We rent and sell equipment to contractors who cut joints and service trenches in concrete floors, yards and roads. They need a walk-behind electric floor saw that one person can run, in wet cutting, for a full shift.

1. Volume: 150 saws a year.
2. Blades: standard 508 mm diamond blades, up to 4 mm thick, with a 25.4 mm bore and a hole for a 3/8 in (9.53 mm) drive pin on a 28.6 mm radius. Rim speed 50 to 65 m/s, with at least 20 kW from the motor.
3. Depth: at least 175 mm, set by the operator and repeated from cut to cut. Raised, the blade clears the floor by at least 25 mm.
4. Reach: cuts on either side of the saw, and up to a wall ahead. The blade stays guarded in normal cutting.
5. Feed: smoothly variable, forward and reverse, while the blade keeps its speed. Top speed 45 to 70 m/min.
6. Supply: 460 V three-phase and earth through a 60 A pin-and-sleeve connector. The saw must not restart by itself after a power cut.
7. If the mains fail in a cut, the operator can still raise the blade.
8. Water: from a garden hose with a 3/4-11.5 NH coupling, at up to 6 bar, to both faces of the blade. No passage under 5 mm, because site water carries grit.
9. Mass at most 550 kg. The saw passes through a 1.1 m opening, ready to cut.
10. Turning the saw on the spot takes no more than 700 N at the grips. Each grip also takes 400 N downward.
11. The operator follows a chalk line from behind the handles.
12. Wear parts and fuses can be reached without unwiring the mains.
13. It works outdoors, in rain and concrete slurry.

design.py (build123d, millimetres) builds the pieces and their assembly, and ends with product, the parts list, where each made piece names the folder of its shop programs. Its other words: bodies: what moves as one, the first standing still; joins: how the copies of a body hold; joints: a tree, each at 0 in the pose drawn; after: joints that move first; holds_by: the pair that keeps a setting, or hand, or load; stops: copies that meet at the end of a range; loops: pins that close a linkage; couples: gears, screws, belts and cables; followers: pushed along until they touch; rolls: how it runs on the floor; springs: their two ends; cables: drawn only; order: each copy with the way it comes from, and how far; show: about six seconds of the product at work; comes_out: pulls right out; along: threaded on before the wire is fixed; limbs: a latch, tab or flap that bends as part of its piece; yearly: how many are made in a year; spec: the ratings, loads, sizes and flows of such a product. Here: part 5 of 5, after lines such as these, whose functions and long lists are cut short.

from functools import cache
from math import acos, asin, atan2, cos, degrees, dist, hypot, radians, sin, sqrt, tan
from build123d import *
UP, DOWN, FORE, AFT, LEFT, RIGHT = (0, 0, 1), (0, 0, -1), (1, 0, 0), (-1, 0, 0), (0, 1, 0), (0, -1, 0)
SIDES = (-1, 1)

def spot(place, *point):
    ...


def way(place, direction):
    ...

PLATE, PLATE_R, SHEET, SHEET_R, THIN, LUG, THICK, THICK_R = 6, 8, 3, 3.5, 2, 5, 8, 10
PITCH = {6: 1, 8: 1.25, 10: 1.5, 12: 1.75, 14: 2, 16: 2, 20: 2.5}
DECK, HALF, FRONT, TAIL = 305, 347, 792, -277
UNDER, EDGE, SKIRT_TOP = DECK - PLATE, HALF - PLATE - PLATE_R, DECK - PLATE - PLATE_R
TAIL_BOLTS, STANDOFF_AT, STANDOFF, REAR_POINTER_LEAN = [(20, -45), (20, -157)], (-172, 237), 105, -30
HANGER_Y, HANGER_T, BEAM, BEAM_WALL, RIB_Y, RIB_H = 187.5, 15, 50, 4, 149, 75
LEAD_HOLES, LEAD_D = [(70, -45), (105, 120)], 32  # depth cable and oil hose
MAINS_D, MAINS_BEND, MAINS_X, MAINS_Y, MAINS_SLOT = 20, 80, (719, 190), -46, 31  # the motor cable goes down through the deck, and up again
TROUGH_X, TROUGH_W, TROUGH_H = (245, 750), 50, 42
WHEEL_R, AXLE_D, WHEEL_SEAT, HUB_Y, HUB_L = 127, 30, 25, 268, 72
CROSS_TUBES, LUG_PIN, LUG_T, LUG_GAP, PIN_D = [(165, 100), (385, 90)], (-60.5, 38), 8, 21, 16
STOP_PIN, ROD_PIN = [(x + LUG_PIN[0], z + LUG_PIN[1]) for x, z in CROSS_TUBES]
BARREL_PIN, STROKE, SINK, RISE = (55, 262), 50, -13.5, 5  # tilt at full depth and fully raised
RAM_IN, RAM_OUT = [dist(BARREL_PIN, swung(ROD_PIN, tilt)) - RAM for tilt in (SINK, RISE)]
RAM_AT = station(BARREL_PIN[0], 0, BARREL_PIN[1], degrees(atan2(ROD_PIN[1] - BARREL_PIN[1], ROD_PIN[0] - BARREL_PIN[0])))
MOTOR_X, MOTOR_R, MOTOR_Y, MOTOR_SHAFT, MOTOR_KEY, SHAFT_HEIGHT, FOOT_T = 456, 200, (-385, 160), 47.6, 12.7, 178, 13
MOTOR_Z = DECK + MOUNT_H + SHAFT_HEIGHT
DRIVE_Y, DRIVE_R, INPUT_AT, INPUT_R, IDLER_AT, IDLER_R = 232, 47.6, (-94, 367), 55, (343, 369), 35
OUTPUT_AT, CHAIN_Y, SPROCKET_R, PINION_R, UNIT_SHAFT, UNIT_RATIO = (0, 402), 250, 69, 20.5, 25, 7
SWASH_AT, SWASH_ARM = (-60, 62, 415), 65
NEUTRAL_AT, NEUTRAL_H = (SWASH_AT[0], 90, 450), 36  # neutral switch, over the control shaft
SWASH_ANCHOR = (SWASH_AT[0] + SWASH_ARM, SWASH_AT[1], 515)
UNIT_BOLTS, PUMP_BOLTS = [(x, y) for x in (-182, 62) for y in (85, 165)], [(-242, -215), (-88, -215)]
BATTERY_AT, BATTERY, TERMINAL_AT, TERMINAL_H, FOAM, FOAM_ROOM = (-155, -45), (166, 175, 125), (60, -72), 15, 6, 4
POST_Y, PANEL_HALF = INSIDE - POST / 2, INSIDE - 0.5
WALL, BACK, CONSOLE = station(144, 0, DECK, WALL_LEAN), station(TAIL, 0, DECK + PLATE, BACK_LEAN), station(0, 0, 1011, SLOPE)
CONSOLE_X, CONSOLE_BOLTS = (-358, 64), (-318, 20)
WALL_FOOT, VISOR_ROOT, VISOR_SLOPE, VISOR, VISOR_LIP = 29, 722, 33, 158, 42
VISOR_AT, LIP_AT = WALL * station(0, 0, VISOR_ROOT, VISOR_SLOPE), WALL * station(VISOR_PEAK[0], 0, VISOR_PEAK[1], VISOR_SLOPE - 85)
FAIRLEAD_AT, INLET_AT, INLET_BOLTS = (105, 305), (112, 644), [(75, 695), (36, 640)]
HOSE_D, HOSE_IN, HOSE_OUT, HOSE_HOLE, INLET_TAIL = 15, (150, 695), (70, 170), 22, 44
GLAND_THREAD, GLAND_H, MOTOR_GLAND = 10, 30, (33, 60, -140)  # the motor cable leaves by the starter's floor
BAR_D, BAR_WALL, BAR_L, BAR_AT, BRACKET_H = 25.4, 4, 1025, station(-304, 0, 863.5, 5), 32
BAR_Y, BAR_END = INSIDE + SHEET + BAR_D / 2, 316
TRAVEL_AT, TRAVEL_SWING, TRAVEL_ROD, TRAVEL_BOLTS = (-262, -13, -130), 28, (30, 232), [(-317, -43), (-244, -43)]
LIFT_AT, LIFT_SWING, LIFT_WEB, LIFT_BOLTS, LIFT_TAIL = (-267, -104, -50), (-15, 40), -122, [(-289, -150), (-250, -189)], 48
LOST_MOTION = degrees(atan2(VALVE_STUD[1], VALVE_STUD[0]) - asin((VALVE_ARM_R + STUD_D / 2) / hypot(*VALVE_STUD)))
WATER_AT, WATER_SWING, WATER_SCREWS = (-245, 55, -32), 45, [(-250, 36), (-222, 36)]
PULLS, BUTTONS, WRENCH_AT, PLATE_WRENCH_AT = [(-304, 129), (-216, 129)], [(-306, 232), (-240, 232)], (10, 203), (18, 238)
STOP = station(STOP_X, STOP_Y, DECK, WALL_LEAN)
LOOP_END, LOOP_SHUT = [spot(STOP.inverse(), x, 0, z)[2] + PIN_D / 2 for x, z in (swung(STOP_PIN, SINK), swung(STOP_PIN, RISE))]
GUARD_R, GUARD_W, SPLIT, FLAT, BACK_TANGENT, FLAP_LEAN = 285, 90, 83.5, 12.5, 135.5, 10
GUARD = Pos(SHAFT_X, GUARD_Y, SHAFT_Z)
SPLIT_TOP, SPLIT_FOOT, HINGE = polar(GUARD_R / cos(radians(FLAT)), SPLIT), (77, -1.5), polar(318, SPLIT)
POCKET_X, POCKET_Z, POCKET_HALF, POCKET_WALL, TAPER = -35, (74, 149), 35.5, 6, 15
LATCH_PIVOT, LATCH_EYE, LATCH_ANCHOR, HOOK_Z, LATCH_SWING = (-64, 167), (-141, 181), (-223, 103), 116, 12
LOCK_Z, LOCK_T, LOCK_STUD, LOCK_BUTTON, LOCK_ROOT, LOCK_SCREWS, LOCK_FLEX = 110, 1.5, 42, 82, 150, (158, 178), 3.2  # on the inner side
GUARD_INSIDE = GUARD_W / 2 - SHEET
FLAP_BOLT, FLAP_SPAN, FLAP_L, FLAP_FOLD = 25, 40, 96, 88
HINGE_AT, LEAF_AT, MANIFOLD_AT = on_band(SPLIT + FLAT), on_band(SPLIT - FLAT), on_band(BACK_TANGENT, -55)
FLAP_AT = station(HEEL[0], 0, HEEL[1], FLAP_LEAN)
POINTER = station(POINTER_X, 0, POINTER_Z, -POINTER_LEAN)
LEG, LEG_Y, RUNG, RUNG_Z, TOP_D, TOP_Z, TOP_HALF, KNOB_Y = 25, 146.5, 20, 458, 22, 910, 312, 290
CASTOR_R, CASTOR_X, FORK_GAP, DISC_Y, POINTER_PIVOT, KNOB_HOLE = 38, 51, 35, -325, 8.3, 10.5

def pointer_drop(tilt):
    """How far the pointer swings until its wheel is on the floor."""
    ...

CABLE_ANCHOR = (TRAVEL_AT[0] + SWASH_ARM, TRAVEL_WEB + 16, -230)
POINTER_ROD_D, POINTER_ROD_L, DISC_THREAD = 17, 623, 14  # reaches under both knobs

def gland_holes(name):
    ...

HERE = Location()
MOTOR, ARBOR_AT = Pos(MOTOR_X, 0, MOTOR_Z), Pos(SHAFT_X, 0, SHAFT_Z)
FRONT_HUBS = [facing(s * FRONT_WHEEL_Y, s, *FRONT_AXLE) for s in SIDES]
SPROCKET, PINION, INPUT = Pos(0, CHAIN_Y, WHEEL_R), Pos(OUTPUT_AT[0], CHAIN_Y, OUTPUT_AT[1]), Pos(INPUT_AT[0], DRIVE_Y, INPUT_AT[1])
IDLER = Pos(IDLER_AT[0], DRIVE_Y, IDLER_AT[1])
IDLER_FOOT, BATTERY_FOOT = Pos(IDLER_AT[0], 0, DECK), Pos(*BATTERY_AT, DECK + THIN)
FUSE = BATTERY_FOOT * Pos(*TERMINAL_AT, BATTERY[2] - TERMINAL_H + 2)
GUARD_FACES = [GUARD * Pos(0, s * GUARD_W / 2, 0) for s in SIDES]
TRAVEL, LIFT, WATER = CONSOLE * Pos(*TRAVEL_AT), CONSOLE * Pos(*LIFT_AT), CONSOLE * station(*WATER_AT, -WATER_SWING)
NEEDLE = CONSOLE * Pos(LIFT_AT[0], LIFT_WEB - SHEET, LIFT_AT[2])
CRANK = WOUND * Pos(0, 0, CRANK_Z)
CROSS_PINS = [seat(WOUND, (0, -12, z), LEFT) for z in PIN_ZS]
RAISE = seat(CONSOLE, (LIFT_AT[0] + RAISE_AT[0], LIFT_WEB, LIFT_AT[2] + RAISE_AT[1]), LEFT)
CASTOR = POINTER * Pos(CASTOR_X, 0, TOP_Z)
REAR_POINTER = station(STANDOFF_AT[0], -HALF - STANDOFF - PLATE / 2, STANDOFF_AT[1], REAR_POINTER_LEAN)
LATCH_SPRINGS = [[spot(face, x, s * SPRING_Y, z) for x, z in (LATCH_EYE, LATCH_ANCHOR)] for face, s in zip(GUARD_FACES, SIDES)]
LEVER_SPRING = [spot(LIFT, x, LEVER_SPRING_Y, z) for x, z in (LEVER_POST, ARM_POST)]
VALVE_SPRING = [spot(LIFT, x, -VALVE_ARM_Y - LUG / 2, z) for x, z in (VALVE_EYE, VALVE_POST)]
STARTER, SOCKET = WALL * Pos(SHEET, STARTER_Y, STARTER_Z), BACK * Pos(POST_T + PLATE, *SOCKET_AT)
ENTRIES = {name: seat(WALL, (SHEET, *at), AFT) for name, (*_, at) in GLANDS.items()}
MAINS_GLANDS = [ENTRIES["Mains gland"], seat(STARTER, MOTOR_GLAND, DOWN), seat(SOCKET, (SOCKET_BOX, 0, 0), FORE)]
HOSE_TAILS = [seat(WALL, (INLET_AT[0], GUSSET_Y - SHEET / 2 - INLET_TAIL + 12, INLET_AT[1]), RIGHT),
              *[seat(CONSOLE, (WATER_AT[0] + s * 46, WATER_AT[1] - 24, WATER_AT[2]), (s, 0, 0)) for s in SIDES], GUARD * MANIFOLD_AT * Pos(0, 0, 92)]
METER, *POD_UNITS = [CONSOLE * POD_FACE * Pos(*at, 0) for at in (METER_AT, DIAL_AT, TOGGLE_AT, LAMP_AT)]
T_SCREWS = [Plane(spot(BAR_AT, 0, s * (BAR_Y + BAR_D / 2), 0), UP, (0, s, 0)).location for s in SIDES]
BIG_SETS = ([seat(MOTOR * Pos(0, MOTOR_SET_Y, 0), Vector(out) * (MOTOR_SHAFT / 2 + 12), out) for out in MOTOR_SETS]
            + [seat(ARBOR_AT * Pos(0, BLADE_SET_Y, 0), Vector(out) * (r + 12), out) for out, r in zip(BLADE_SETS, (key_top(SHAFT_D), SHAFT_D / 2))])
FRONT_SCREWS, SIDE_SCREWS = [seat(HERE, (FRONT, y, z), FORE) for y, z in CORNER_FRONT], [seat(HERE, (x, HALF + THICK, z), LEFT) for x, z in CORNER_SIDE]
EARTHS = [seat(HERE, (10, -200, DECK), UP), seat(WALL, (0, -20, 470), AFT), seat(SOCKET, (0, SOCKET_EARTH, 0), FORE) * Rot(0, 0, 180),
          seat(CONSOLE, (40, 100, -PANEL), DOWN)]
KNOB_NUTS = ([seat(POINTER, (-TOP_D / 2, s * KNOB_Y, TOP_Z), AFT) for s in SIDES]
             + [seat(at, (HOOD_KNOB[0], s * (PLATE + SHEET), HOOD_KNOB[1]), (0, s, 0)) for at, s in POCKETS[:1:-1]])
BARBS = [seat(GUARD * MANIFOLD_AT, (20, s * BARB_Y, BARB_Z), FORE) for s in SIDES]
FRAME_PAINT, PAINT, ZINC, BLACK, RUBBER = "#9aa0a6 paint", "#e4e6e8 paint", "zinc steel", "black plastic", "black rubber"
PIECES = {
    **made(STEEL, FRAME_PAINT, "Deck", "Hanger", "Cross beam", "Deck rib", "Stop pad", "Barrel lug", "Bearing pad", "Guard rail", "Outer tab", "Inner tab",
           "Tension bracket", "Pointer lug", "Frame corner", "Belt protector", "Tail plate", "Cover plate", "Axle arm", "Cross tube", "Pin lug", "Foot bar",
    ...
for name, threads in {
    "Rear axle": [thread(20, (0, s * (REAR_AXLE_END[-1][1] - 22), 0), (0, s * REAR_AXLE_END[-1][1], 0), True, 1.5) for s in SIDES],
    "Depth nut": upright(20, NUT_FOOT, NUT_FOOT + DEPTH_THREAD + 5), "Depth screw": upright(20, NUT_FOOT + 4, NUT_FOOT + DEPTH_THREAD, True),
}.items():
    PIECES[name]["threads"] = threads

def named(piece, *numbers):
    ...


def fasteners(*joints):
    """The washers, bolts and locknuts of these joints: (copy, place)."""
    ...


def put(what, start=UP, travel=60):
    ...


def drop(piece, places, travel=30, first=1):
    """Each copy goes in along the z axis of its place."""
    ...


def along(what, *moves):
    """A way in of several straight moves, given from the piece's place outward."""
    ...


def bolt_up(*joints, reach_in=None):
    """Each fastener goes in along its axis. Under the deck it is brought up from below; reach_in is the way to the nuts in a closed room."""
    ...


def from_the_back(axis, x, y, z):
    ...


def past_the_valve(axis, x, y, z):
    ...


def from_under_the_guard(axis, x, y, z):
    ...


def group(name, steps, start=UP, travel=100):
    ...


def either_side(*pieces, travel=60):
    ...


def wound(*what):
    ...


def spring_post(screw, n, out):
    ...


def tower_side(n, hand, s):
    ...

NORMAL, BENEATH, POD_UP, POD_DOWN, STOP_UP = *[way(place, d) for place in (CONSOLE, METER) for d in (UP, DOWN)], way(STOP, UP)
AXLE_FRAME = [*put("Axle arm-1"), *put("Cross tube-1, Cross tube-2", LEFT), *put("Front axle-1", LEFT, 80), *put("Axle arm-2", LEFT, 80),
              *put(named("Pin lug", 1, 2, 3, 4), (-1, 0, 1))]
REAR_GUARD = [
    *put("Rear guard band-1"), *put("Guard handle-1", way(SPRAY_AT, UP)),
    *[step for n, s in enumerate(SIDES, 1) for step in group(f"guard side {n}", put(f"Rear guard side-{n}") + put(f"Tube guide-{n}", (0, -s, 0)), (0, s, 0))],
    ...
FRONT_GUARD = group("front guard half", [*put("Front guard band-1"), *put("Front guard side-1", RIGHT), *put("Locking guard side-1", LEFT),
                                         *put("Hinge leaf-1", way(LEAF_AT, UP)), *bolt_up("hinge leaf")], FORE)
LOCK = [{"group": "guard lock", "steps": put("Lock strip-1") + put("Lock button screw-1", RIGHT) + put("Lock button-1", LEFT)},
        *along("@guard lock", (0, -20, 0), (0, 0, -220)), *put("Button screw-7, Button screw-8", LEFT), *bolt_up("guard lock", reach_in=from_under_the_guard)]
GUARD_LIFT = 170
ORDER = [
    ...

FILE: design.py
    *group("control panel", [
        *put("Control panel-1"), *put("Weld stud-4", BENEATH), *bolt_up("earth 4"),
        *group("pod", [*put("Instrument pod-1"), *put("Depth dial-1, Charge switch-1, Charge lamp-1, Ammeter-1", POD_UP), *put("Depth indicator-1", POD_UP),
                       *put("Ammeter ring-1, Panel nut-1, Panel nut-2, Panel nut-3", POD_DOWN, 35)], BENEATH, 120),
        *put(named("Button screw", 1, 2, 3, 4), NORMAL), *bolt_up("pod"),
        *put("Stop button-1, Start button-1, Pull handle-1, Pull handle-2", NORMAL, 70),
        *put("Button ring-1, Button ring-2, Panel nut-4, Panel nut-5", BENEATH, 70),
        *put("Water valve-1, Water lever-1", way(WATER, DOWN), 90), *put(named("Button screw", 5, 6), NORMAL),
        *drop("Worm clamp", HOSE_TAILS[1:3], 20, 2),
        *group("travel control", [*put("Travel bracket-1"), *put("Friction washer-1", LEFT),
                                  *group("travel lever", put("Travel arm-1") + put("Travel rod-1", NORMAL), LEFT),
                                  *put("Disc spring-1", LEFT), *bolt_up("travel pivot")], BENEATH, 120),
        *bolt_up("travel bracket"), *put("Grip nut-1", NORMAL), *put("Travel grip-1", NORMAL),
        *group("lift control", [*put("Valve bracket-1"), *put("Neutral stop-1", LEFT), *put("Needle valve-1, Valve stem-1", RIGHT), *put("Valve nut-1", LEFT),
                                *group("raise switch", put("Raise switch-1, Switch plunger-1") + put("Switch nut-2", LEFT), RIGHT), *put("Switch nut-1", LEFT),
                                *spring_post("Lever post-1", 3, LEFT), *bolt_up("valve post"),
                                *group("neutral arm", put("Neutral arm-1") + put("Valve stud-1", LEFT), LEFT),
                                *group("lift lever", [*put("Lift lever-1"), *spring_post("Lever post-3", 5, LEFT), *bolt_up("lever post")], LEFT),
                                *group("valve arm", [*put("Valve arm-1"), *spring_post("Lever post-2", 4, LEFT), *bolt_up("arm post")], LEFT),
                                *bolt_up("valve arm"), *put("Lever spring-1", NORMAL), *put("Valve spring-1", way(CONSOLE, AFT))], BENEATH, 130),
        *bolt_up("valve bracket", reach_in=past_the_valve), *put("Lever cap-1", UP),
        *put("Rod bush-1", NORMAL), *put("Bush ring-1", BENEATH, 20)], NORMAL, 260),
    *bolt_up("control panel"), *put("Cleat knob-1, Cleat knob-2", NORMAL),
    *put("Crank rod-1", STOP_UP, 660), *put("Crank-1", STOP_UP), *drop("Spring pin", CROSS_PINS[1:], 30, 2),
    *tower_side(1, "Right", -1), *tower_side(2, "Left", 1), *bolt_up("sides", reach_in=from_the_back),
    *bolt_up("side studs", reach_in=from_the_back),
    *put("Motor-1, Motor shaft-1", UP, 30),
    *[step for copy, at in fasteners("motor") for step in along(copy, (0, 0, 36 if "Bolt" in copy else 2), (60 if at.position.X > MOTOR_X else -60, 0, 0))],
    *put("Motor key-1", UP, 20), *put("Motor pulley-1", LEFT, 130), *drop("Pulley set screw", BIG_SETS[:2], 20),
    # the endless travel belt lies behind the chain, which is closed after it by its connecting link
    *wound("Travel belt-1", "Chain-1", *named("Blade belt", *range(1, 8))),

    *group("frame corner", put("Frame corner-1") + put("Tongue-2", LEFT) + put("Corner weld nut-1, Corner weld nut-2", AFT), LEFT, 190),
    *drop("Corner screw", FRONT_SCREWS), *drop("Long corner screw", SIDE_SCREWS), *bolt_up("corner"), *put("Belt protector-1", FORE),
    {"group": "belt guard", "steps": put("Belt guard band-1") + put("Belt guard side-1", LEFT)}, *along("@belt guard", (0, 0, 75), (0, 160, 0)),
    *bolt_up("belt guard", "protector"), *put("Rear cover-1", way(CONSOLE, AFT), 200),
    *bolt_up("rear cover"), *put("Arbor key-1, Arbor key-2", UP, 12), *either_side("Inner flange", travel=90),
    *[step for n, s in enumerate(SIDES, 1) for step in group(f"outer flange {n}", put(f"Outer flange-{n}") + put(f"Drive pin-{n}", (0, s, 0)), (0, s, 0))],
    *put("Left hand nut-1", RIGHT), *put("Right hand nut-1", LEFT),
    *group("shaft guard", [*put("Hood back-1"), *put("Pocket rim-3, Pocket heel-3", RIGHT), *put("Pocket rim-4, Pocket heel-4", LEFT),
                           *either_side("Knob plate"), *put("Knob weld nut-3", LEFT), *put("Knob weld nut-4", RIGHT),
                           *group("hood", put("Hood foot-1") + put("Hood-1", LEFT) + put("Hood end-1", LEFT), LEFT),
                           *along("Hood screw-1, Hood screw-2", (0, 12, 0), (0, 0, -60))], UP, 170),
    *put("Clamp knob-3", LEFT),
    *group("blade guard", REAR_GUARD + FRONT_GUARD + put("Hinge spacer-1, Hinge spacer-2") + bolt_up("hinge pin") + LOCK, UP, GUARD_LIFT),
    *[step for n in (1, 2) for step in group(f"latch {n}", put(named("Latch", n)) + put(named("Latch bush", n), (0, 3 - 2 * n, 0)), AFT, 60)],
    *bolt_up("latches", reach_in=from_under_the_guard), *put("Latch spring-1, Latch spring-2", (-1, 0, 1), 200),
    *put("Hose coupling-1", way(MANIFOLD_AT, UP)), *drop("Worm clamp", HOSE_TAILS[3:], 30, 4),
    *group("front pointer", [
        *put("Pointer rung-1"), *either_side("Pointer leg", "Rope tab", "Crush sleeve"), *put("Pointer tube-1", way(POINTER, UP)),
        *put("Castor fork-1, Castor fork-2", way(POINTER, FORE)),
        *put("Knob weld nut-1, Knob weld nut-2", way(POINTER, AFT)), *group("castor", put("Castor-1") + put("Castor bush-1", LEFT), way(POINTER, FORE)),
        *bolt_up("castor", "rope"),
        *put("Tube plug-1", LEFT), *put("Pointer rod-1", RIGHT, POINTER_ROD_L), *put("Pointer disc-1", RIGHT), *bolt_up("disc"),
        *put("Clamp knob-1, Clamp knob-2", way(POINTER, AFT))], FORE),
    *put("Nylon washer-1, Nylon washer-2", FORE), *bolt_up("pointer pivots"), *put("Rear pointer-1", RIGHT), *bolt_up("rear pointer"),
    *put("Handlebar-1, Handlebar-2", way(BAR_AT, AFT), 350), *put("Grip-1, Grip-2", way(BAR_AT, AFT), 130),
    *put("Bar plug-1, Bar plug-2", way(BAR_AT, FORE), 20),
    *either_side("Tommy screw"),
    *put("Wrench-1, Plate wrench-1", NORMAL, 200),
]


def placed(steps):
    return [copy for step in steps for copy in (placed(step["steps"]) if "group" in step else step["put"]) if copy[0] != "@"]


def riding(names, *joints):
    return names.split(", ") + [copy for copy, _ in fasteners(*joints)]


HANDS, LATCHES = [(1, "right"), (2, "left")], ("outer latch", "inner latch")
BODIES = {
    "axle frame": placed(AXLE_FRAME) + riding("Clevis pin-2, Pin clip-2, Clevis pin-3, Pin clip-3", "front wheels"),
    "right front wheel": riding("Front wheel-1, Front tyre-1"),
    "left front wheel": riding("Front wheel-2, Front tyre-2"),
    "rear wheels": riding("Rear axle-1, Rear wheel-1, Rear wheel-2, Rear tyre-1, Rear tyre-2, Wheel nut-1, Wheel nut-2, Long key-1, Long key-2, "
                          "Sprocket key-1, Axle sprocket-1, Axle bearing ring-1, Axle bearing ring-2, Set screw-1, Set screw-2, Set screw-5"),
    "barrel": riding("Lift cylinder-1"),
    "piston": riding("Cylinder rod-1"),
    "rotor": riding("Motor shaft-1, Motor key-1, Motor pulley-1, Pulley set screw-1, Pulley set screw-2"),
    "arbor": riding("Blade shaft-1, Blade pulley-1, Long key-3, Pulley set screw-3, Pulley set screw-4, Block ring-1, Block ring-2, Set screw-3, "
                    "Set screw-4, Arbor key-1, Arbor key-2, Inner flange-1, Inner flange-2, Outer flange-1, Outer flange-2, Drive pin-1, Drive pin-2, "
                    "Left hand nut-1, Right hand nut-1"),
    "input": riding("Input shaft-1, Input pulley-1, Short key-2, Set screw-7"),
    "output": riding("Output shaft-1, Small sprocket-1, Short key-1, Set screw-6"),
    "idler": riding("Idler-1"),
    "swash": riding("Swash arm-1"),
    "travel lever": riding("Travel arm-1, Travel rod-1, Travel grip-1, Grip nut-1"),
    "neutral arm": riding("Neutral arm-1, Valve stud-1"),
    "needle": riding("Valve stem-1, Valve arm-1, Lever post-2, Post nut-4, Lever spring-1", "valve arm", "arm post"),
    "lift lever": riding("Lift lever-1, Lever cap-1, Lever post-3, Post nut-5", "lever post"),
    "raise switch": riding("Switch plunger-1"),
    "water lever": riding("Water lever-1"),
    "crank": riding("Crank-1, Crank rod-1, Universal joint-1, Depth nut-1, Spring pin-1, Spring pin-2, Spring pin-3"),
    "depth screw": riding("Depth screw-1, Depth loop-1"),
    "blade guard": placed(REAR_GUARD) + riding("Hinge spacer-1, Hinge spacer-2, Latch bush-1, Latch bush-2, Latch spring-1, Latch spring-2, Hose coupling-1, "
                                               "Worm clamp-4", "hinge pin", "latches"),
    "guard front": placed(FRONT_GUARD + LOCK),
    "outer latch": riding("Latch-1"),
    "inner latch": riding("Latch-2"),
    "front pointer": riding("Pointer rung-1, Pointer leg-1, Pointer leg-2, Rope tab-1, Rope tab-2, Pointer tube-1, Castor fork-1, Castor fork-2, "
                            "Knob weld nut-1, Knob weld nut-2, Crush sleeve-1, Crush sleeve-2, Castor bush-1, Tube plug-1", "castor", "rope"),
    "pointer rod": riding("Pointer rod-1, Pointer disc-1", "disc"),
    **{f"{hand} knob": riding(f"Clamp knob-{n}") for n, hand in HANDS},
    **{f"{hand} handlebar": riding(f"Handlebar-{n}, Grip-{n}, Bar plug-{n}") for n, hand in HANDS},
    **{f"{hand} T-screw": riding(f"Tommy screw-{n}") for n, hand in HANDS},
    "castor": riding("Castor-1"),
    "rear pointer": riding("Rear pointer-1"),
}
BODIES["frame"] = [copy for copy in placed(ORDER) if not any(copy in body for body in BODIES.values())]


def joined(how, base, names):
    return [[copy, base, how] for copy in names.split(", ")]


def hinge(name, place, limits=None, on="frame", moves=None, axis=LEFT, **more):
    return {"name": name, "type": "hinge", "on": on, "moves": moves or name, "at": tuple(place.position), "axis": axis, **({"range": limits} if limits else {}),
            **more}


def clamp_screw(name, place, d, turns, on="frame"):
    return {"name": name, "type": "screw", "on": on, "moves": name, "at": tuple(place.position), "axis": way(place, UP), "pitch": PITCH[d],
            "range": [0, 360 * turns], "comes_out": True}


def clamped_bar(name, place, axis, travel, screws, pair, on="frame"):
    """A bar that pulls out once its clamp screws are slackened."""
    return {"name": name, "type": "slide", "on": on, "moves": name, "at": tuple(place.position), "axis": way(place, axis), "range": [0, travel],
            "comes_out": True, "after": dict.fromkeys(screws, 360), "holds_by": pair}


def stop(joint, at, a, b):
    return {"joint": joint, "at": at, "between": [a, b]}


def lead(d, finish, *points):
    """A cable or hose through (place, point, direction), on the frame unless a body follows."""
    return {"d": d, "finish": finish, "through": [[body[0] if body else "frame", spot(place, *point),
                                                   way(place, direction)] for place, point, direction, *body in points]}


def to_starter(name, n=0, place=None):
    """A cable's way through its hole in a gland."""
    x, y = gland_holes(name)[n]
    return [(place or ENTRIES[name], (x, y, z), DOWN) for z in (GLAND_H, -GLAND_THREAD - 2)]


def hose_end(n, way_out):
    """A hose's way along its tail, under the clamp."""
    return [(HOSE_TAILS[n], (0, 0, z * way_out), (0, 0, way_out), *["blade guard"] * (n == 3)) for z in (-HOSE_GRIP, HOSE_GRIP)]


HOSE, ROPE, EARTH = "#d8dcd8 rubber", "white plastic", "#9acd32 rubber"
HOSE_GRIP, MAINS_Z = 10, UNDER - TROUGH_H + SHEET + MAINS_D / 2

POLES = [(BATTERY_FOOT * Pos(-TERMINAL_AT[0], TERMINAL_AT[1], BATTERY[2]), RUBBER), (FUSE * Pos(-30, 0, 26), "red rubber")]
PUMP = Pos((PUMP_BOLTS[0][0] + PUMP_BOLTS[1][0]) / 2, PUMP_BOLTS[0][1], DECK)
DEPTH_TRAVEL, GUARD_OPEN, POINTER_STOW, CLEAR_OF_FLOOR = LOOP_END - LOOP_SHUT, 213, -28, {"rear pointer": 30, "tilt": RISE}
product = {
    "name": "Walk-behind concrete floor saw, 30 hp electric",
    "yearly": 150,
    "pieces": PIECES,
    "bodies": BODIES,
    "joins": [  # welds are MIG fillets, stitched on sheet
        *joined("weld", "Deck-1", "Hanger-1, Hanger-2, Cross beam-1, Deck rib-1, Deck rib-2, Stop pad-1, Barrel lug-1, Barrel lug-2, Guard rail-1"),
        *joined("weld", "Deck-1", "Bearing pad-1, Bearing pad-2, Tension bracket-1, Pointer lug-1, Pointer lug-2, Weld stud-1, Cable trough-1"),
        *joined("weld", "Cross beam-1", "Hanger-1, Hanger-2, Deck rib-1, Deck rib-2, Stop pad-1, Barrel lug-1, Barrel lug-2"),
        *joined("weld", "Inlet plate-1", "Left rear post-1, Weld stud-3"), *joined("weld", "Control panel-1", "Weld stud-4"),
        *joined("weld", "Guard rail-1", "Tongue-1, Outer tab-1, Outer tab-2, Inner tab-1"),
        *joined("weld", "Frame corner-1", "Tongue-2, Corner weld nut-1, Corner weld nut-2"),

        *[join for arm in named("Axle arm", 1, 2) for join in joined("weld", arm, "Cross tube-1, Cross tube-2, Front axle-1")],
        *joined("weld", "Cross tube-1", "Pin lug-1, Pin lug-2"), *joined("weld", "Cross tube-2", "Pin lug-3, Pin lug-4"),
        *joined("weld", "Cup tube-1", "Cup foot-1, Cup cap-1"), *joined("weld", "Depth screw-1", "Depth loop-1"),
        *joined("weld", "Travel arm-1", "Travel rod-1"), *joined("weld", "Neutral arm-1", "Valve stud-1"),
        *joined("weld", "Valve bracket-1", "Neutral stop-1"),
        *joined("weld", "Left front post-1", "Post weld nut-1, Post weld nut-2"),
        *joined("weld", "Front panel-1", "Gusset-1, Plain gusset-1, Lip strap-1, Weld stud-2"), *joined("weld", "Belt guard band-1", "Belt guard side-1"),
        *joined("weld", "Rear guard band-1", "Rear guard side-1, Rear guard side-2, Guard handle-1"),
        *joined("weld", "Front guard band-1", "Front guard side-1, Locking guard side-1"), *joined("weld", "Rear guard side-2", "Lock stud-1"),
        *joined("weld", "Hood back-1", "Pocket rim-3, Pocket rim-4, Pocket heel-3, Pocket heel-4"), *joined("weld", "Hood-1", "Hood foot-1, Hood end-1"),
        *joined("weld", "Knob plate-1", "Pocket rim-3, Pocket heel-3, Knob weld nut-4"),
        *joined("weld", "Knob plate-2", "Pocket rim-4, Pocket heel-4, Knob weld nut-3"),
        *[join for n, hand in enumerate(("Right", "Left"), 1) for join in (
            *joined("weld", f"{hand} front post-1", f"Foot bar-{n}, Top bar-{n}"), *joined("weld", f"{hand} rear post-1", f"Foot bar-{n}, Top bar-{n}"),
            *joined("weld", f"{hand} handle bracket-1", f"Tower side-{n}, Handle comb-{n}, Handle weld nut-{n}"),
            *joined("weld", f"Tower side-{n}", f"Weld stud-{4 + n}"),
            *joined("weld", f"Rear guard side-{n}", f"Pocket rim-{n}, Pocket heel-{n}, Tube guide-{n}"),
            *joined("weld", f"Pocket plate-{n}", f"Pocket rim-{n}, Pocket heel-{n}"),
            *joined("weld", f"Pointer leg-{n}", f"Pointer rung-1, Pointer tube-1, Rope tab-{n}, Crush sleeve-{n}"),
            *joined("weld", "Pointer tube-1", f"Castor fork-{n}, Knob weld nut-{n}"),
            *joined("press", f"Outer flange-{n}", f"Drive pin-{n}"), *joined("press", f"Handlebar-{n}", f"Grip-{n}, Bar plug-{n}"))],
        *joined("press", "Lift lever-1", "Lever cap-1"), *joined("press", "Pointer tube-1", "Tube plug-1"),
        *joined("press", "Spring pin-1", "Depth nut-1, Universal joint-1"), *joined("press", "Spring pin-2", "Crank rod-1, Universal joint-1"),
        *joined("press", "Spring pin-3", "Crank rod-1, Crank-1"),
        *[join for n, side in enumerate(("Outer", "Inner"), 1) for join in (
            *joined("press", f"Barb-{n}", f"{side} water tube-1"), *joined("clamp", f"{side} water tube-1", f"Hose clamp-{n}"))],
        *joined("glue", "Battery strap-1", "Battery pad-1"), *joined("clamp", "Battery-1", "Battery fuse-1"),
        *joined("rests", "Control panel-1", "Wrench-1, Plate wrench-1"),
    ],
    "joints": [
        # motor mount, transmission, idler and shaft guard are set in slots, on nuts or on a tongue and screwed fast; they are listed as fixed
        # the floor itself folds the flap as the saw sinks
        hinge("tilt", Pos(0, 0, WHEEL_R), [SINK, RISE], "axle frame", "frame", RIGHT, holds_by=["Lift cylinder-1", "Cylinder rod-1"],
              after={"rear pointer": 30, "flap": FLAP_FOLD}),
        hinge("barrel", RAM_AT),
        {"name": "piston", "type": "slide", "on": "barrel", "moves": "piston", "at": tuple(RAM_AT.position), "axis": way(RAM_AT, FORE),
         "range": [RAM_IN, RAM_OUT]},
        hinge("right front wheel", FRONT_HUBS[0], on="axle frame"), hinge("left front wheel", FRONT_HUBS[1], on="axle frame"),
        hinge("rear wheels", Pos(0, 0, WHEEL_R)),
        hinge("motor", MOTOR, moves="rotor"), hinge("arbor", ARBOR_AT), hinge("input", INPUT), hinge("output", PINION), hinge("idler", IDLER),
        hinge("swash", Pos(*SWASH_AT), [-TRAVEL_SWING, TRAVEL_SWING]),
        hinge("travel lever", TRAVEL, [-TRAVEL_SWING, TRAVEL_SWING], holds_by=["Friction washer-1", "Travel arm-1"]),
        # pushed forward, the lever takes the neutral arm along, whose stud screws the needle off its seat and lets the saw down;
        # pulled back, it leaves the neutral arm on its stop and the needle seated, and starts the pump
        hinge("neutral arm", LIFT, [0, LIFT_SWING[1]]), hinge("lift lever", LIFT, [LIFT_SWING[0], 0], "neutral arm"),
        {**hinge("needle", LIFT, [0, LIFT_SWING[1] - LOST_MOTION]), "type": "screw", "pitch": 1},
        {"name": "raise switch", "type": "slide", "on": "frame", "moves": "raise switch", "at": tuple(RAISE.position), "axis": LEFT, "range": [-2, 0]},
        hinge("water lever", WATER, [-2 * WATER_SWING, 0], holds_by=["Water valve-1", "Water lever-1"]),
        hinge("crank", CRANK, [0, 360 * DEPTH_TRAVEL / PITCH[20]], axis=STOP_UP, after=CLEAR_OF_FLOOR),
        {"name": "depth screw", "type": "slide", "on": "frame", "moves": "depth screw", "at": tuple(STOP.position), "axis": STOP_UP,
         "range": [-DEPTH_TRAVEL, 0], "after": CLEAR_OF_FLOOR},
        # the guard lifts off once its hose is uncoupled; the coupling is listed as fixed
        {"name": "blade guard", "type": "slide", "on": "frame", "moves": "blade guard", "at": spot(GUARD_FACES[1], POCKET_X, 0, HOOK_Z), "axis": UP,
         "range": [0, GUARD_LIFT], "comes_out": True, "holds_by": "hand", "after": {"inner latch": LATCH_SWING}},
        hinge("guard front", GUARD * Pos(HINGE[0], 0, HINGE[1]), [0, GUARD_OPEN], "blade guard", axis=RIGHT, after={"guard lock": LOCK_FLEX}),
        *[hinge(name, face * Pos(LATCH_PIVOT[0], 0, LATCH_PIVOT[1]), [0, LATCH_SWING], "blade guard") for name, face in zip(LATCHES, GUARD_FACES)],
        # the floor ends the pointer's swing; with the nose raised it drops a few degrees further
        hinge("front pointer", POINTER, [POINTER_STOW, pointer_drop(0)], holds_by=["Nylon washer-1", "Pointer leg-1"]),
        hinge("castor", CASTOR, on="front pointer"),
        # with its nut slackened, the rear pointer also slides in its slot; only the swing is listed
        hinge("rear pointer", REAR_POINTER, [0, 360 + 2 * REAR_POINTER_LEAN], holds_by=["Standoff-1", "Rear pointer-1"]),
        *[clamp_screw(f"{hand} knob", KNOB_NUTS[n - 1], 10, 8, "front pointer") for n, hand in HANDS],
        clamped_bar("pointer rod", POINTER * Pos(0, DISC_Y, TOP_Z), RIGHT, POINTER_ROD_L, ["right knob", "left knob"], ["Clamp knob-1", "Pointer rod-1"],
                    "front pointer"),
        *[clamp_screw(f"{hand} T-screw", T_SCREWS[n - 1], 12, 10) for n, hand in HANDS],
        # drawn back out of its comb, a handlebar also swings to the two lower notches; only the slide is listed
        *[clamped_bar(f"{hand} handlebar", BAR_AT * Pos(0, SIDES[n - 1] * BAR_Y, 0), AFT, BAR_END + 50, [f"{hand} T-screw"],
                      [f"Tommy screw-{n}", f"Handlebar-{n}"]) for n, hand in HANDS],
    ],
    "limbs": [{"name": "flap", "of": "Splash flap-1", "box": [(-10, -GUARD_W, -FLAP_L - 5), (10, GUARD_W, 0)], "at": spot(GUARD * FLAP_AT, -SHEET / 2, 0, 0),
               "axis": LEFT, "range": [0, FLAP_FOLD]},
              {"name": "guard lock", "of": "Lock strip-1", "box": [(0, 0, 0), (LOCK_ROOT, GUARD_W, GUARD_R)], "at": spot(GUARD, LOCK_ROOT, GUARD_INSIDE, LOCK_Z),
               "axis": UP, "range": [0, LOCK_FLEX], "with": ["Lock button-1", "Lock button screw-1"]}],
    "loops": [{"between": ["piston", "axle frame"], "at": (ROD_PIN[0], 0, ROD_PIN[1]), "axis": LEFT}],
    "followers": [{"joint": "raise switch", "between": ["Switch plunger-1", "Lift lever-1"], "toward": 1},
                  {"joint": "needle", "between": ["Valve arm-1", "Valve stud-1"], "toward": -1}],
    "couples": [  # oil drives the transmission's output from its input, at a ratio that the swash arm sets; that link is left out
        {"follows": "arbor", "drive": "motor", "between": ["Blade pulley-1", "Motor pulley-1"], "belt": "Blade belt-1"},
        {"follows": "input", "drive": "motor", "between": ["Input pulley-1", "Motor pulley-1"], "belt": "Travel belt-1"},
        {"follows": "idler", "drive": "motor", "between": ["Idler-1", "Motor pulley-1"], "belt": "Travel belt-1"},
        {"follows": "rear wheels", "drive": "output", "between": ["Axle sprocket-1", "Small sprocket-1"], "belt": "Chain-1"},
        {"follows": "swash", "drive": "travel lever", "ratio": 1, "cable": True},
        {"follows": "depth screw", "drive": "crank", "ratio": -PITCH[20] / 360, "between": ["Depth screw-1", "Depth nut-1"]},
    ],
    "stops": [
        stop("tilt", SINK, "Depth loop-1", "Clevis pin-3"), stop("tilt", RISE, "Lift cylinder-1", "Cylinder rod-1"),
        stop("depth screw", 0, "Depth screw-1", "Depth nut-1"), stop("depth screw", -DEPTH_TRAVEL, "Depth loop-1", "Clevis pin-3"),
        *[stop("travel lever", s * TRAVEL_SWING, "Travel rod-1", "Control panel-1") for s in SIDES],
        stop("needle", 0, "Valve stem-1", "Needle valve-1"),
        stop("neutral arm", 0, "Neutral arm-1", "Neutral stop-1"), stop("neutral arm", LIFT_SWING[1], "Lift lever-1", "Control panel-1"),
        stop("lift lever", LIFT_SWING[0], "Lift lever-1", "Control panel-1"), stop("lift lever", 0, "Lift lever-1", "Valve stud-1"),
        *[stop("water lever", at, "Water lever-1", "Control panel-1") for at in (-2 * WATER_SWING, 0)],
        stop("blade guard", 0, "Pocket rim-2", "Tongue-1"),
        stop("guard front", 0, "Front guard side-1", "Rear guard side-1"), stop("guard front", GUARD_OPEN, "Front guard band-1", "Guard handle-1"),
        stop("front pointer", POINTER_STOW, "Pointer leg-1", "Motor-1"),
        stop("outer latch", 0, "Latch-1", "Pocket rim-1"), stop("inner latch", 0, "Latch-2", "Pocket rim-2"),
    ],
    "springs": [
        *[{"copy": f"Latch spring-{n}", "from": [body, eye_at], "to": ["blade guard", post_at]}
          for n, body, (eye_at, post_at) in zip((1, 2), LATCHES, LATCH_SPRINGS)],
        {"copy": "Lever spring-1", "from": ["lift lever", LEVER_SPRING[0]], "to": ["needle", LEVER_SPRING[1]]},
        {"copy": "Valve spring-1", "from": ["neutral arm", VALVE_SPRING[0]], "to": ["frame", VALVE_SPRING[1]]},
    ],
    "rolls": {"along": FORE, "wheels": [["rear wheels", "Rear tyre-1", "Rear tyre-2"], ["right front wheel", "Front tyre-1"],
                                        ["left front wheel", "Front tyre-2"]], "driven_by": "rear wheels"},
    "cables": [
        # four-core mains: inlet to starter, and motor to starter along the trough, bent no tighter than 4 diameters
        lead(MAINS_D, RUBBER, (SOCKET, (37, 0, 0), FORE), (MAINS_GLANDS[2], (0, 0, GLAND_H), UP), *to_starter("Mains gland")),
        lead(MAINS_D, RUBBER, *[(HERE, (x, MAINS_Y, z), direction) for x, z, direction in (
            (MAINS_X[0], MOTOR_Z - 156, DOWN), (MAINS_X[0], MAINS_Z + MAINS_BEND, DOWN), (MAINS_X[0] - MAINS_BEND, MAINS_Z, AFT),
            (MAINS_X[1] + MAINS_BEND, MAINS_Z, AFT), (MAINS_X[1], MAINS_Z + MAINS_BEND, UP))], *to_starter("Mains gland", place=MAINS_GLANDS[1])),
        # earth leads from the starter's bar to deck, front panel, inlet plate and control panel, each under its own washer and nut
        *[lead(5, EARTH, (at, (0, -6, 0.8), (0, -1, 0.3)), *[(HERE, (-200, 80, 740), FORE)] * (n == 2), *to_starter("Earth gland", n))
          for n, at in enumerate(EARTHS)],
        # two cores put the neutral switch in series with the start button
        lead(5, RUBBER, (CONSOLE * Pos(*BUTTONS[1], 0), (-8, 0, -45), DOWN), (HERE, (-190, 180, 680), DOWN),
             (Pos(*NEUTRAL_AT), (0, 0, NEUTRAL_H), DOWN)),
        # two-core control, meter and charging leads; the battery charges from the starter's transformer only, not from a wall plug
        *[lead(6, RUBBER, (place, (0, 0, -depth), DOWN), (HERE, (-90, -70, 830 + 8 * n), RIGHT), *to_starter("Control gland", n))
          for n, (place, depth) in enumerate([(CONSOLE * Pos(*at, 0), 45) for at in BUTTONS] + [(METER, 30), (POD_UNITS[1], 28), (POD_UNITS[2], 28)])],
        *[lead(4, colour, (pole, (0, 0, 0), UP), *to_starter("Charger gland", n)) for n, (pole, colour) in enumerate(POLES)],
        # battery to pump, and two cores from the raise switch to the pump's solenoid
        *[lead(9, colour, (pole, (0, 0, 0), UP), (PUMP, (s * 22, 0, 367), DOWN)) for s, (pole, colour) in zip(SIDES, POLES)],
        lead(5, RUBBER, (RAISE, (0, 0, -28), DOWN), (PUMP, (45, 0, 300), AFT)),
        # oil: pump to cylinder, pressure line to the needle valve, and back to the tank
        lead(11, RUBBER, (PUMP, (52, 20, 202), FORE), (HERE, (50, 0, 430), (0.7, 1, -0.3)), (HERE, (*LEAD_HOLES[1], DECK), DOWN),
             (RAM_AT, (60, 30, 0), RIGHT, "barrel")),
        lead(11, RUBBER, (PUMP, (-52, 20, 202), AFT), (HERE, (-280, -210, 580), UP), (NEEDLE, (0, -135, -60), UP), (NEEDLE, (0, -75, 0), LEFT)),
        lead(9, RUBBER, (NEEDLE, (0, -20, -40), DOWN), (PUMP, (-55, 40, 180), DOWN)),
        # water, clamped on its tails: inlet to valve, and valve to guard, which it reaches on either side of the saw
        lead(HOSE_D, HOSE, *hose_end(0, 1), (WALL, (0, *HOSE_IN), AFT), *hose_end(2, -1)),
        lead(HOSE_D, HOSE, *hose_end(1, 1), (HERE, (-300, 0, 740), DOWN), (HERE, (-40, -10, 530), (1, 0.3, -0.5)), (WALL, (0, *HOSE_OUT), FORE),
             (HERE, (218, -30, 440), (0, -1, -0.4)), (HERE, (205, -340, 470), (0.3, -1, 0.6)), (HERE, (300, -440, 530), FORE), *hose_end(3, -1)),
        # push-pull cables: travel, bypass, brake and depth dial; only the first is coupled to a joint
        lead(6, RUBBER, (TRAVEL, (SWASH_ARM, PLATE / 2 + 3, 0), DOWN, "travel lever"), (CONSOLE, CABLE_ANCHOR, DOWN), (HERE, SWASH_ANCHOR, DOWN),
             (Pos(*SWASH_AT), (SWASH_ARM, 0, 0), DOWN, "swash")),
        *[lead(7, RUBBER, (CONSOLE, (x, y, -60), DOWN), (HERE, (x + 180, y, 450), DOWN)) for x, y in PULLS],
        lead(3, RUBBER, (POD_UNITS[0], (0, 0, -29), DOWN), (HERE, (*LEAD_HOLES[0], DECK), DOWN),
             (HERE, (CROSS_TUBES[0][0], -45, CROSS_TUBES[0][1] + BEAM / 2), DOWN, "axle frame")),

        # the pointer's lifting rope, with its spare length lying on the panel and its end tied to the cleat
        lead(6, ROPE, (POINTER, (0, LEG_Y + LEG / 2 + THICK + 4, RUNG_Z), AFT, "front pointer"), (VISOR_AT, (VISOR + 4, FAIRLEAD_AT[1], 12), AFT),
             (VISOR_AT, (FAIRLEAD_AT[0] - 30, FAIRLEAD_AT[1], 16), AFT),
             (CONSOLE, (CONSOLE_BOLTS[1], POST_Y - 11, 6), AFT), (CONSOLE, (-230, 290, 4), AFT), (CONSOLE, (-335, 235, 4), RIGHT),
             (CONSOLE, (-270, 195, 4), (1, 0.2, 0)), (CONSOLE, (-185, 270, 4), (1, 1, 0)), (CONSOLE, (CONSOLE_BOLTS[1] - 13, POST_Y, 8), FORE)),
    ],
    "spec": {
        "grams": 500000, "volts": 460, "watts": 24000, "rpm": 2200, "use": "outdoor, wet",
        "loads": [{"joint": "motor", "newton_metres": 122}, {"joint": "arbor", "newton_metres": 97}, {"in": "Manifold-1", "bar": 6},
                  *[{"on": f"Handlebar-{n}", "newtons": 400, "way": DOWN, "at": spot(BAR_AT, BAR_END - BAR_L + 60, s * BAR_Y, 0)}
                    for n, s in enumerate(SIDES, 1)],
                  {"on": "Guard handle-1", "newtons": 200, "way": UP},
                  {"on": "Control panel-1", "newtons": 400, "way": DOWN, "at": spot(CONSOLE, TRAVEL_AT[0], TRAVEL_AT[1] + 20, 0)}],
        "work": [{"drive": "piston", "by": "fluid", "out": "tilt", "travel": RISE - SINK, "newtons": 1200000, "rated": 39300},
                 {"drive": "crank", "by": "hand", "out": "depth screw", "travel": DEPTH_TRAVEL, "newtons": 100}],
        "flows": [{"of": "water", "bar": 6, "in": spot(GUARD * MANIFOLD_AT, 0, 0, 50), "out": spot(at, 0, 0, -4), "bore": 6} for at in BARBS],
    },
    "order": ORDER,

    "show": [
        {"move": {"rear pointer": 30, "lift lever": LIFT_SWING[0], "tilt": RISE, "water lever": -2 * WATER_SWING}, "seconds": 1},
        {"move": {"flap": FLAP_FOLD, "lift lever": 0, "motor": 360}, "seconds": 0.6},
        {"move": {"neutral arm": LIFT_SWING[1], "front pointer": pointer_drop(SINK), "tilt": SINK, "motor": 1080}, "seconds": 1.4},
        {"move": {"neutral arm": 0, "travel lever": TRAVEL_SWING, "motor": 1800}, "seconds": 0.4, "steady": True},
        {"move": {"motor": 5400, "output": (5400 - 1800) * DRIVE_R / INPUT_R / UNIT_RATIO}, "seconds": 2, "steady": True},
        {"move": {"travel lever": 0, "tilt": 0, "front pointer": 0}, "seconds": 1.2},
        {"move": {"flap": 0, "rear pointer": 0}, "seconds": 0.4},
    ],
}
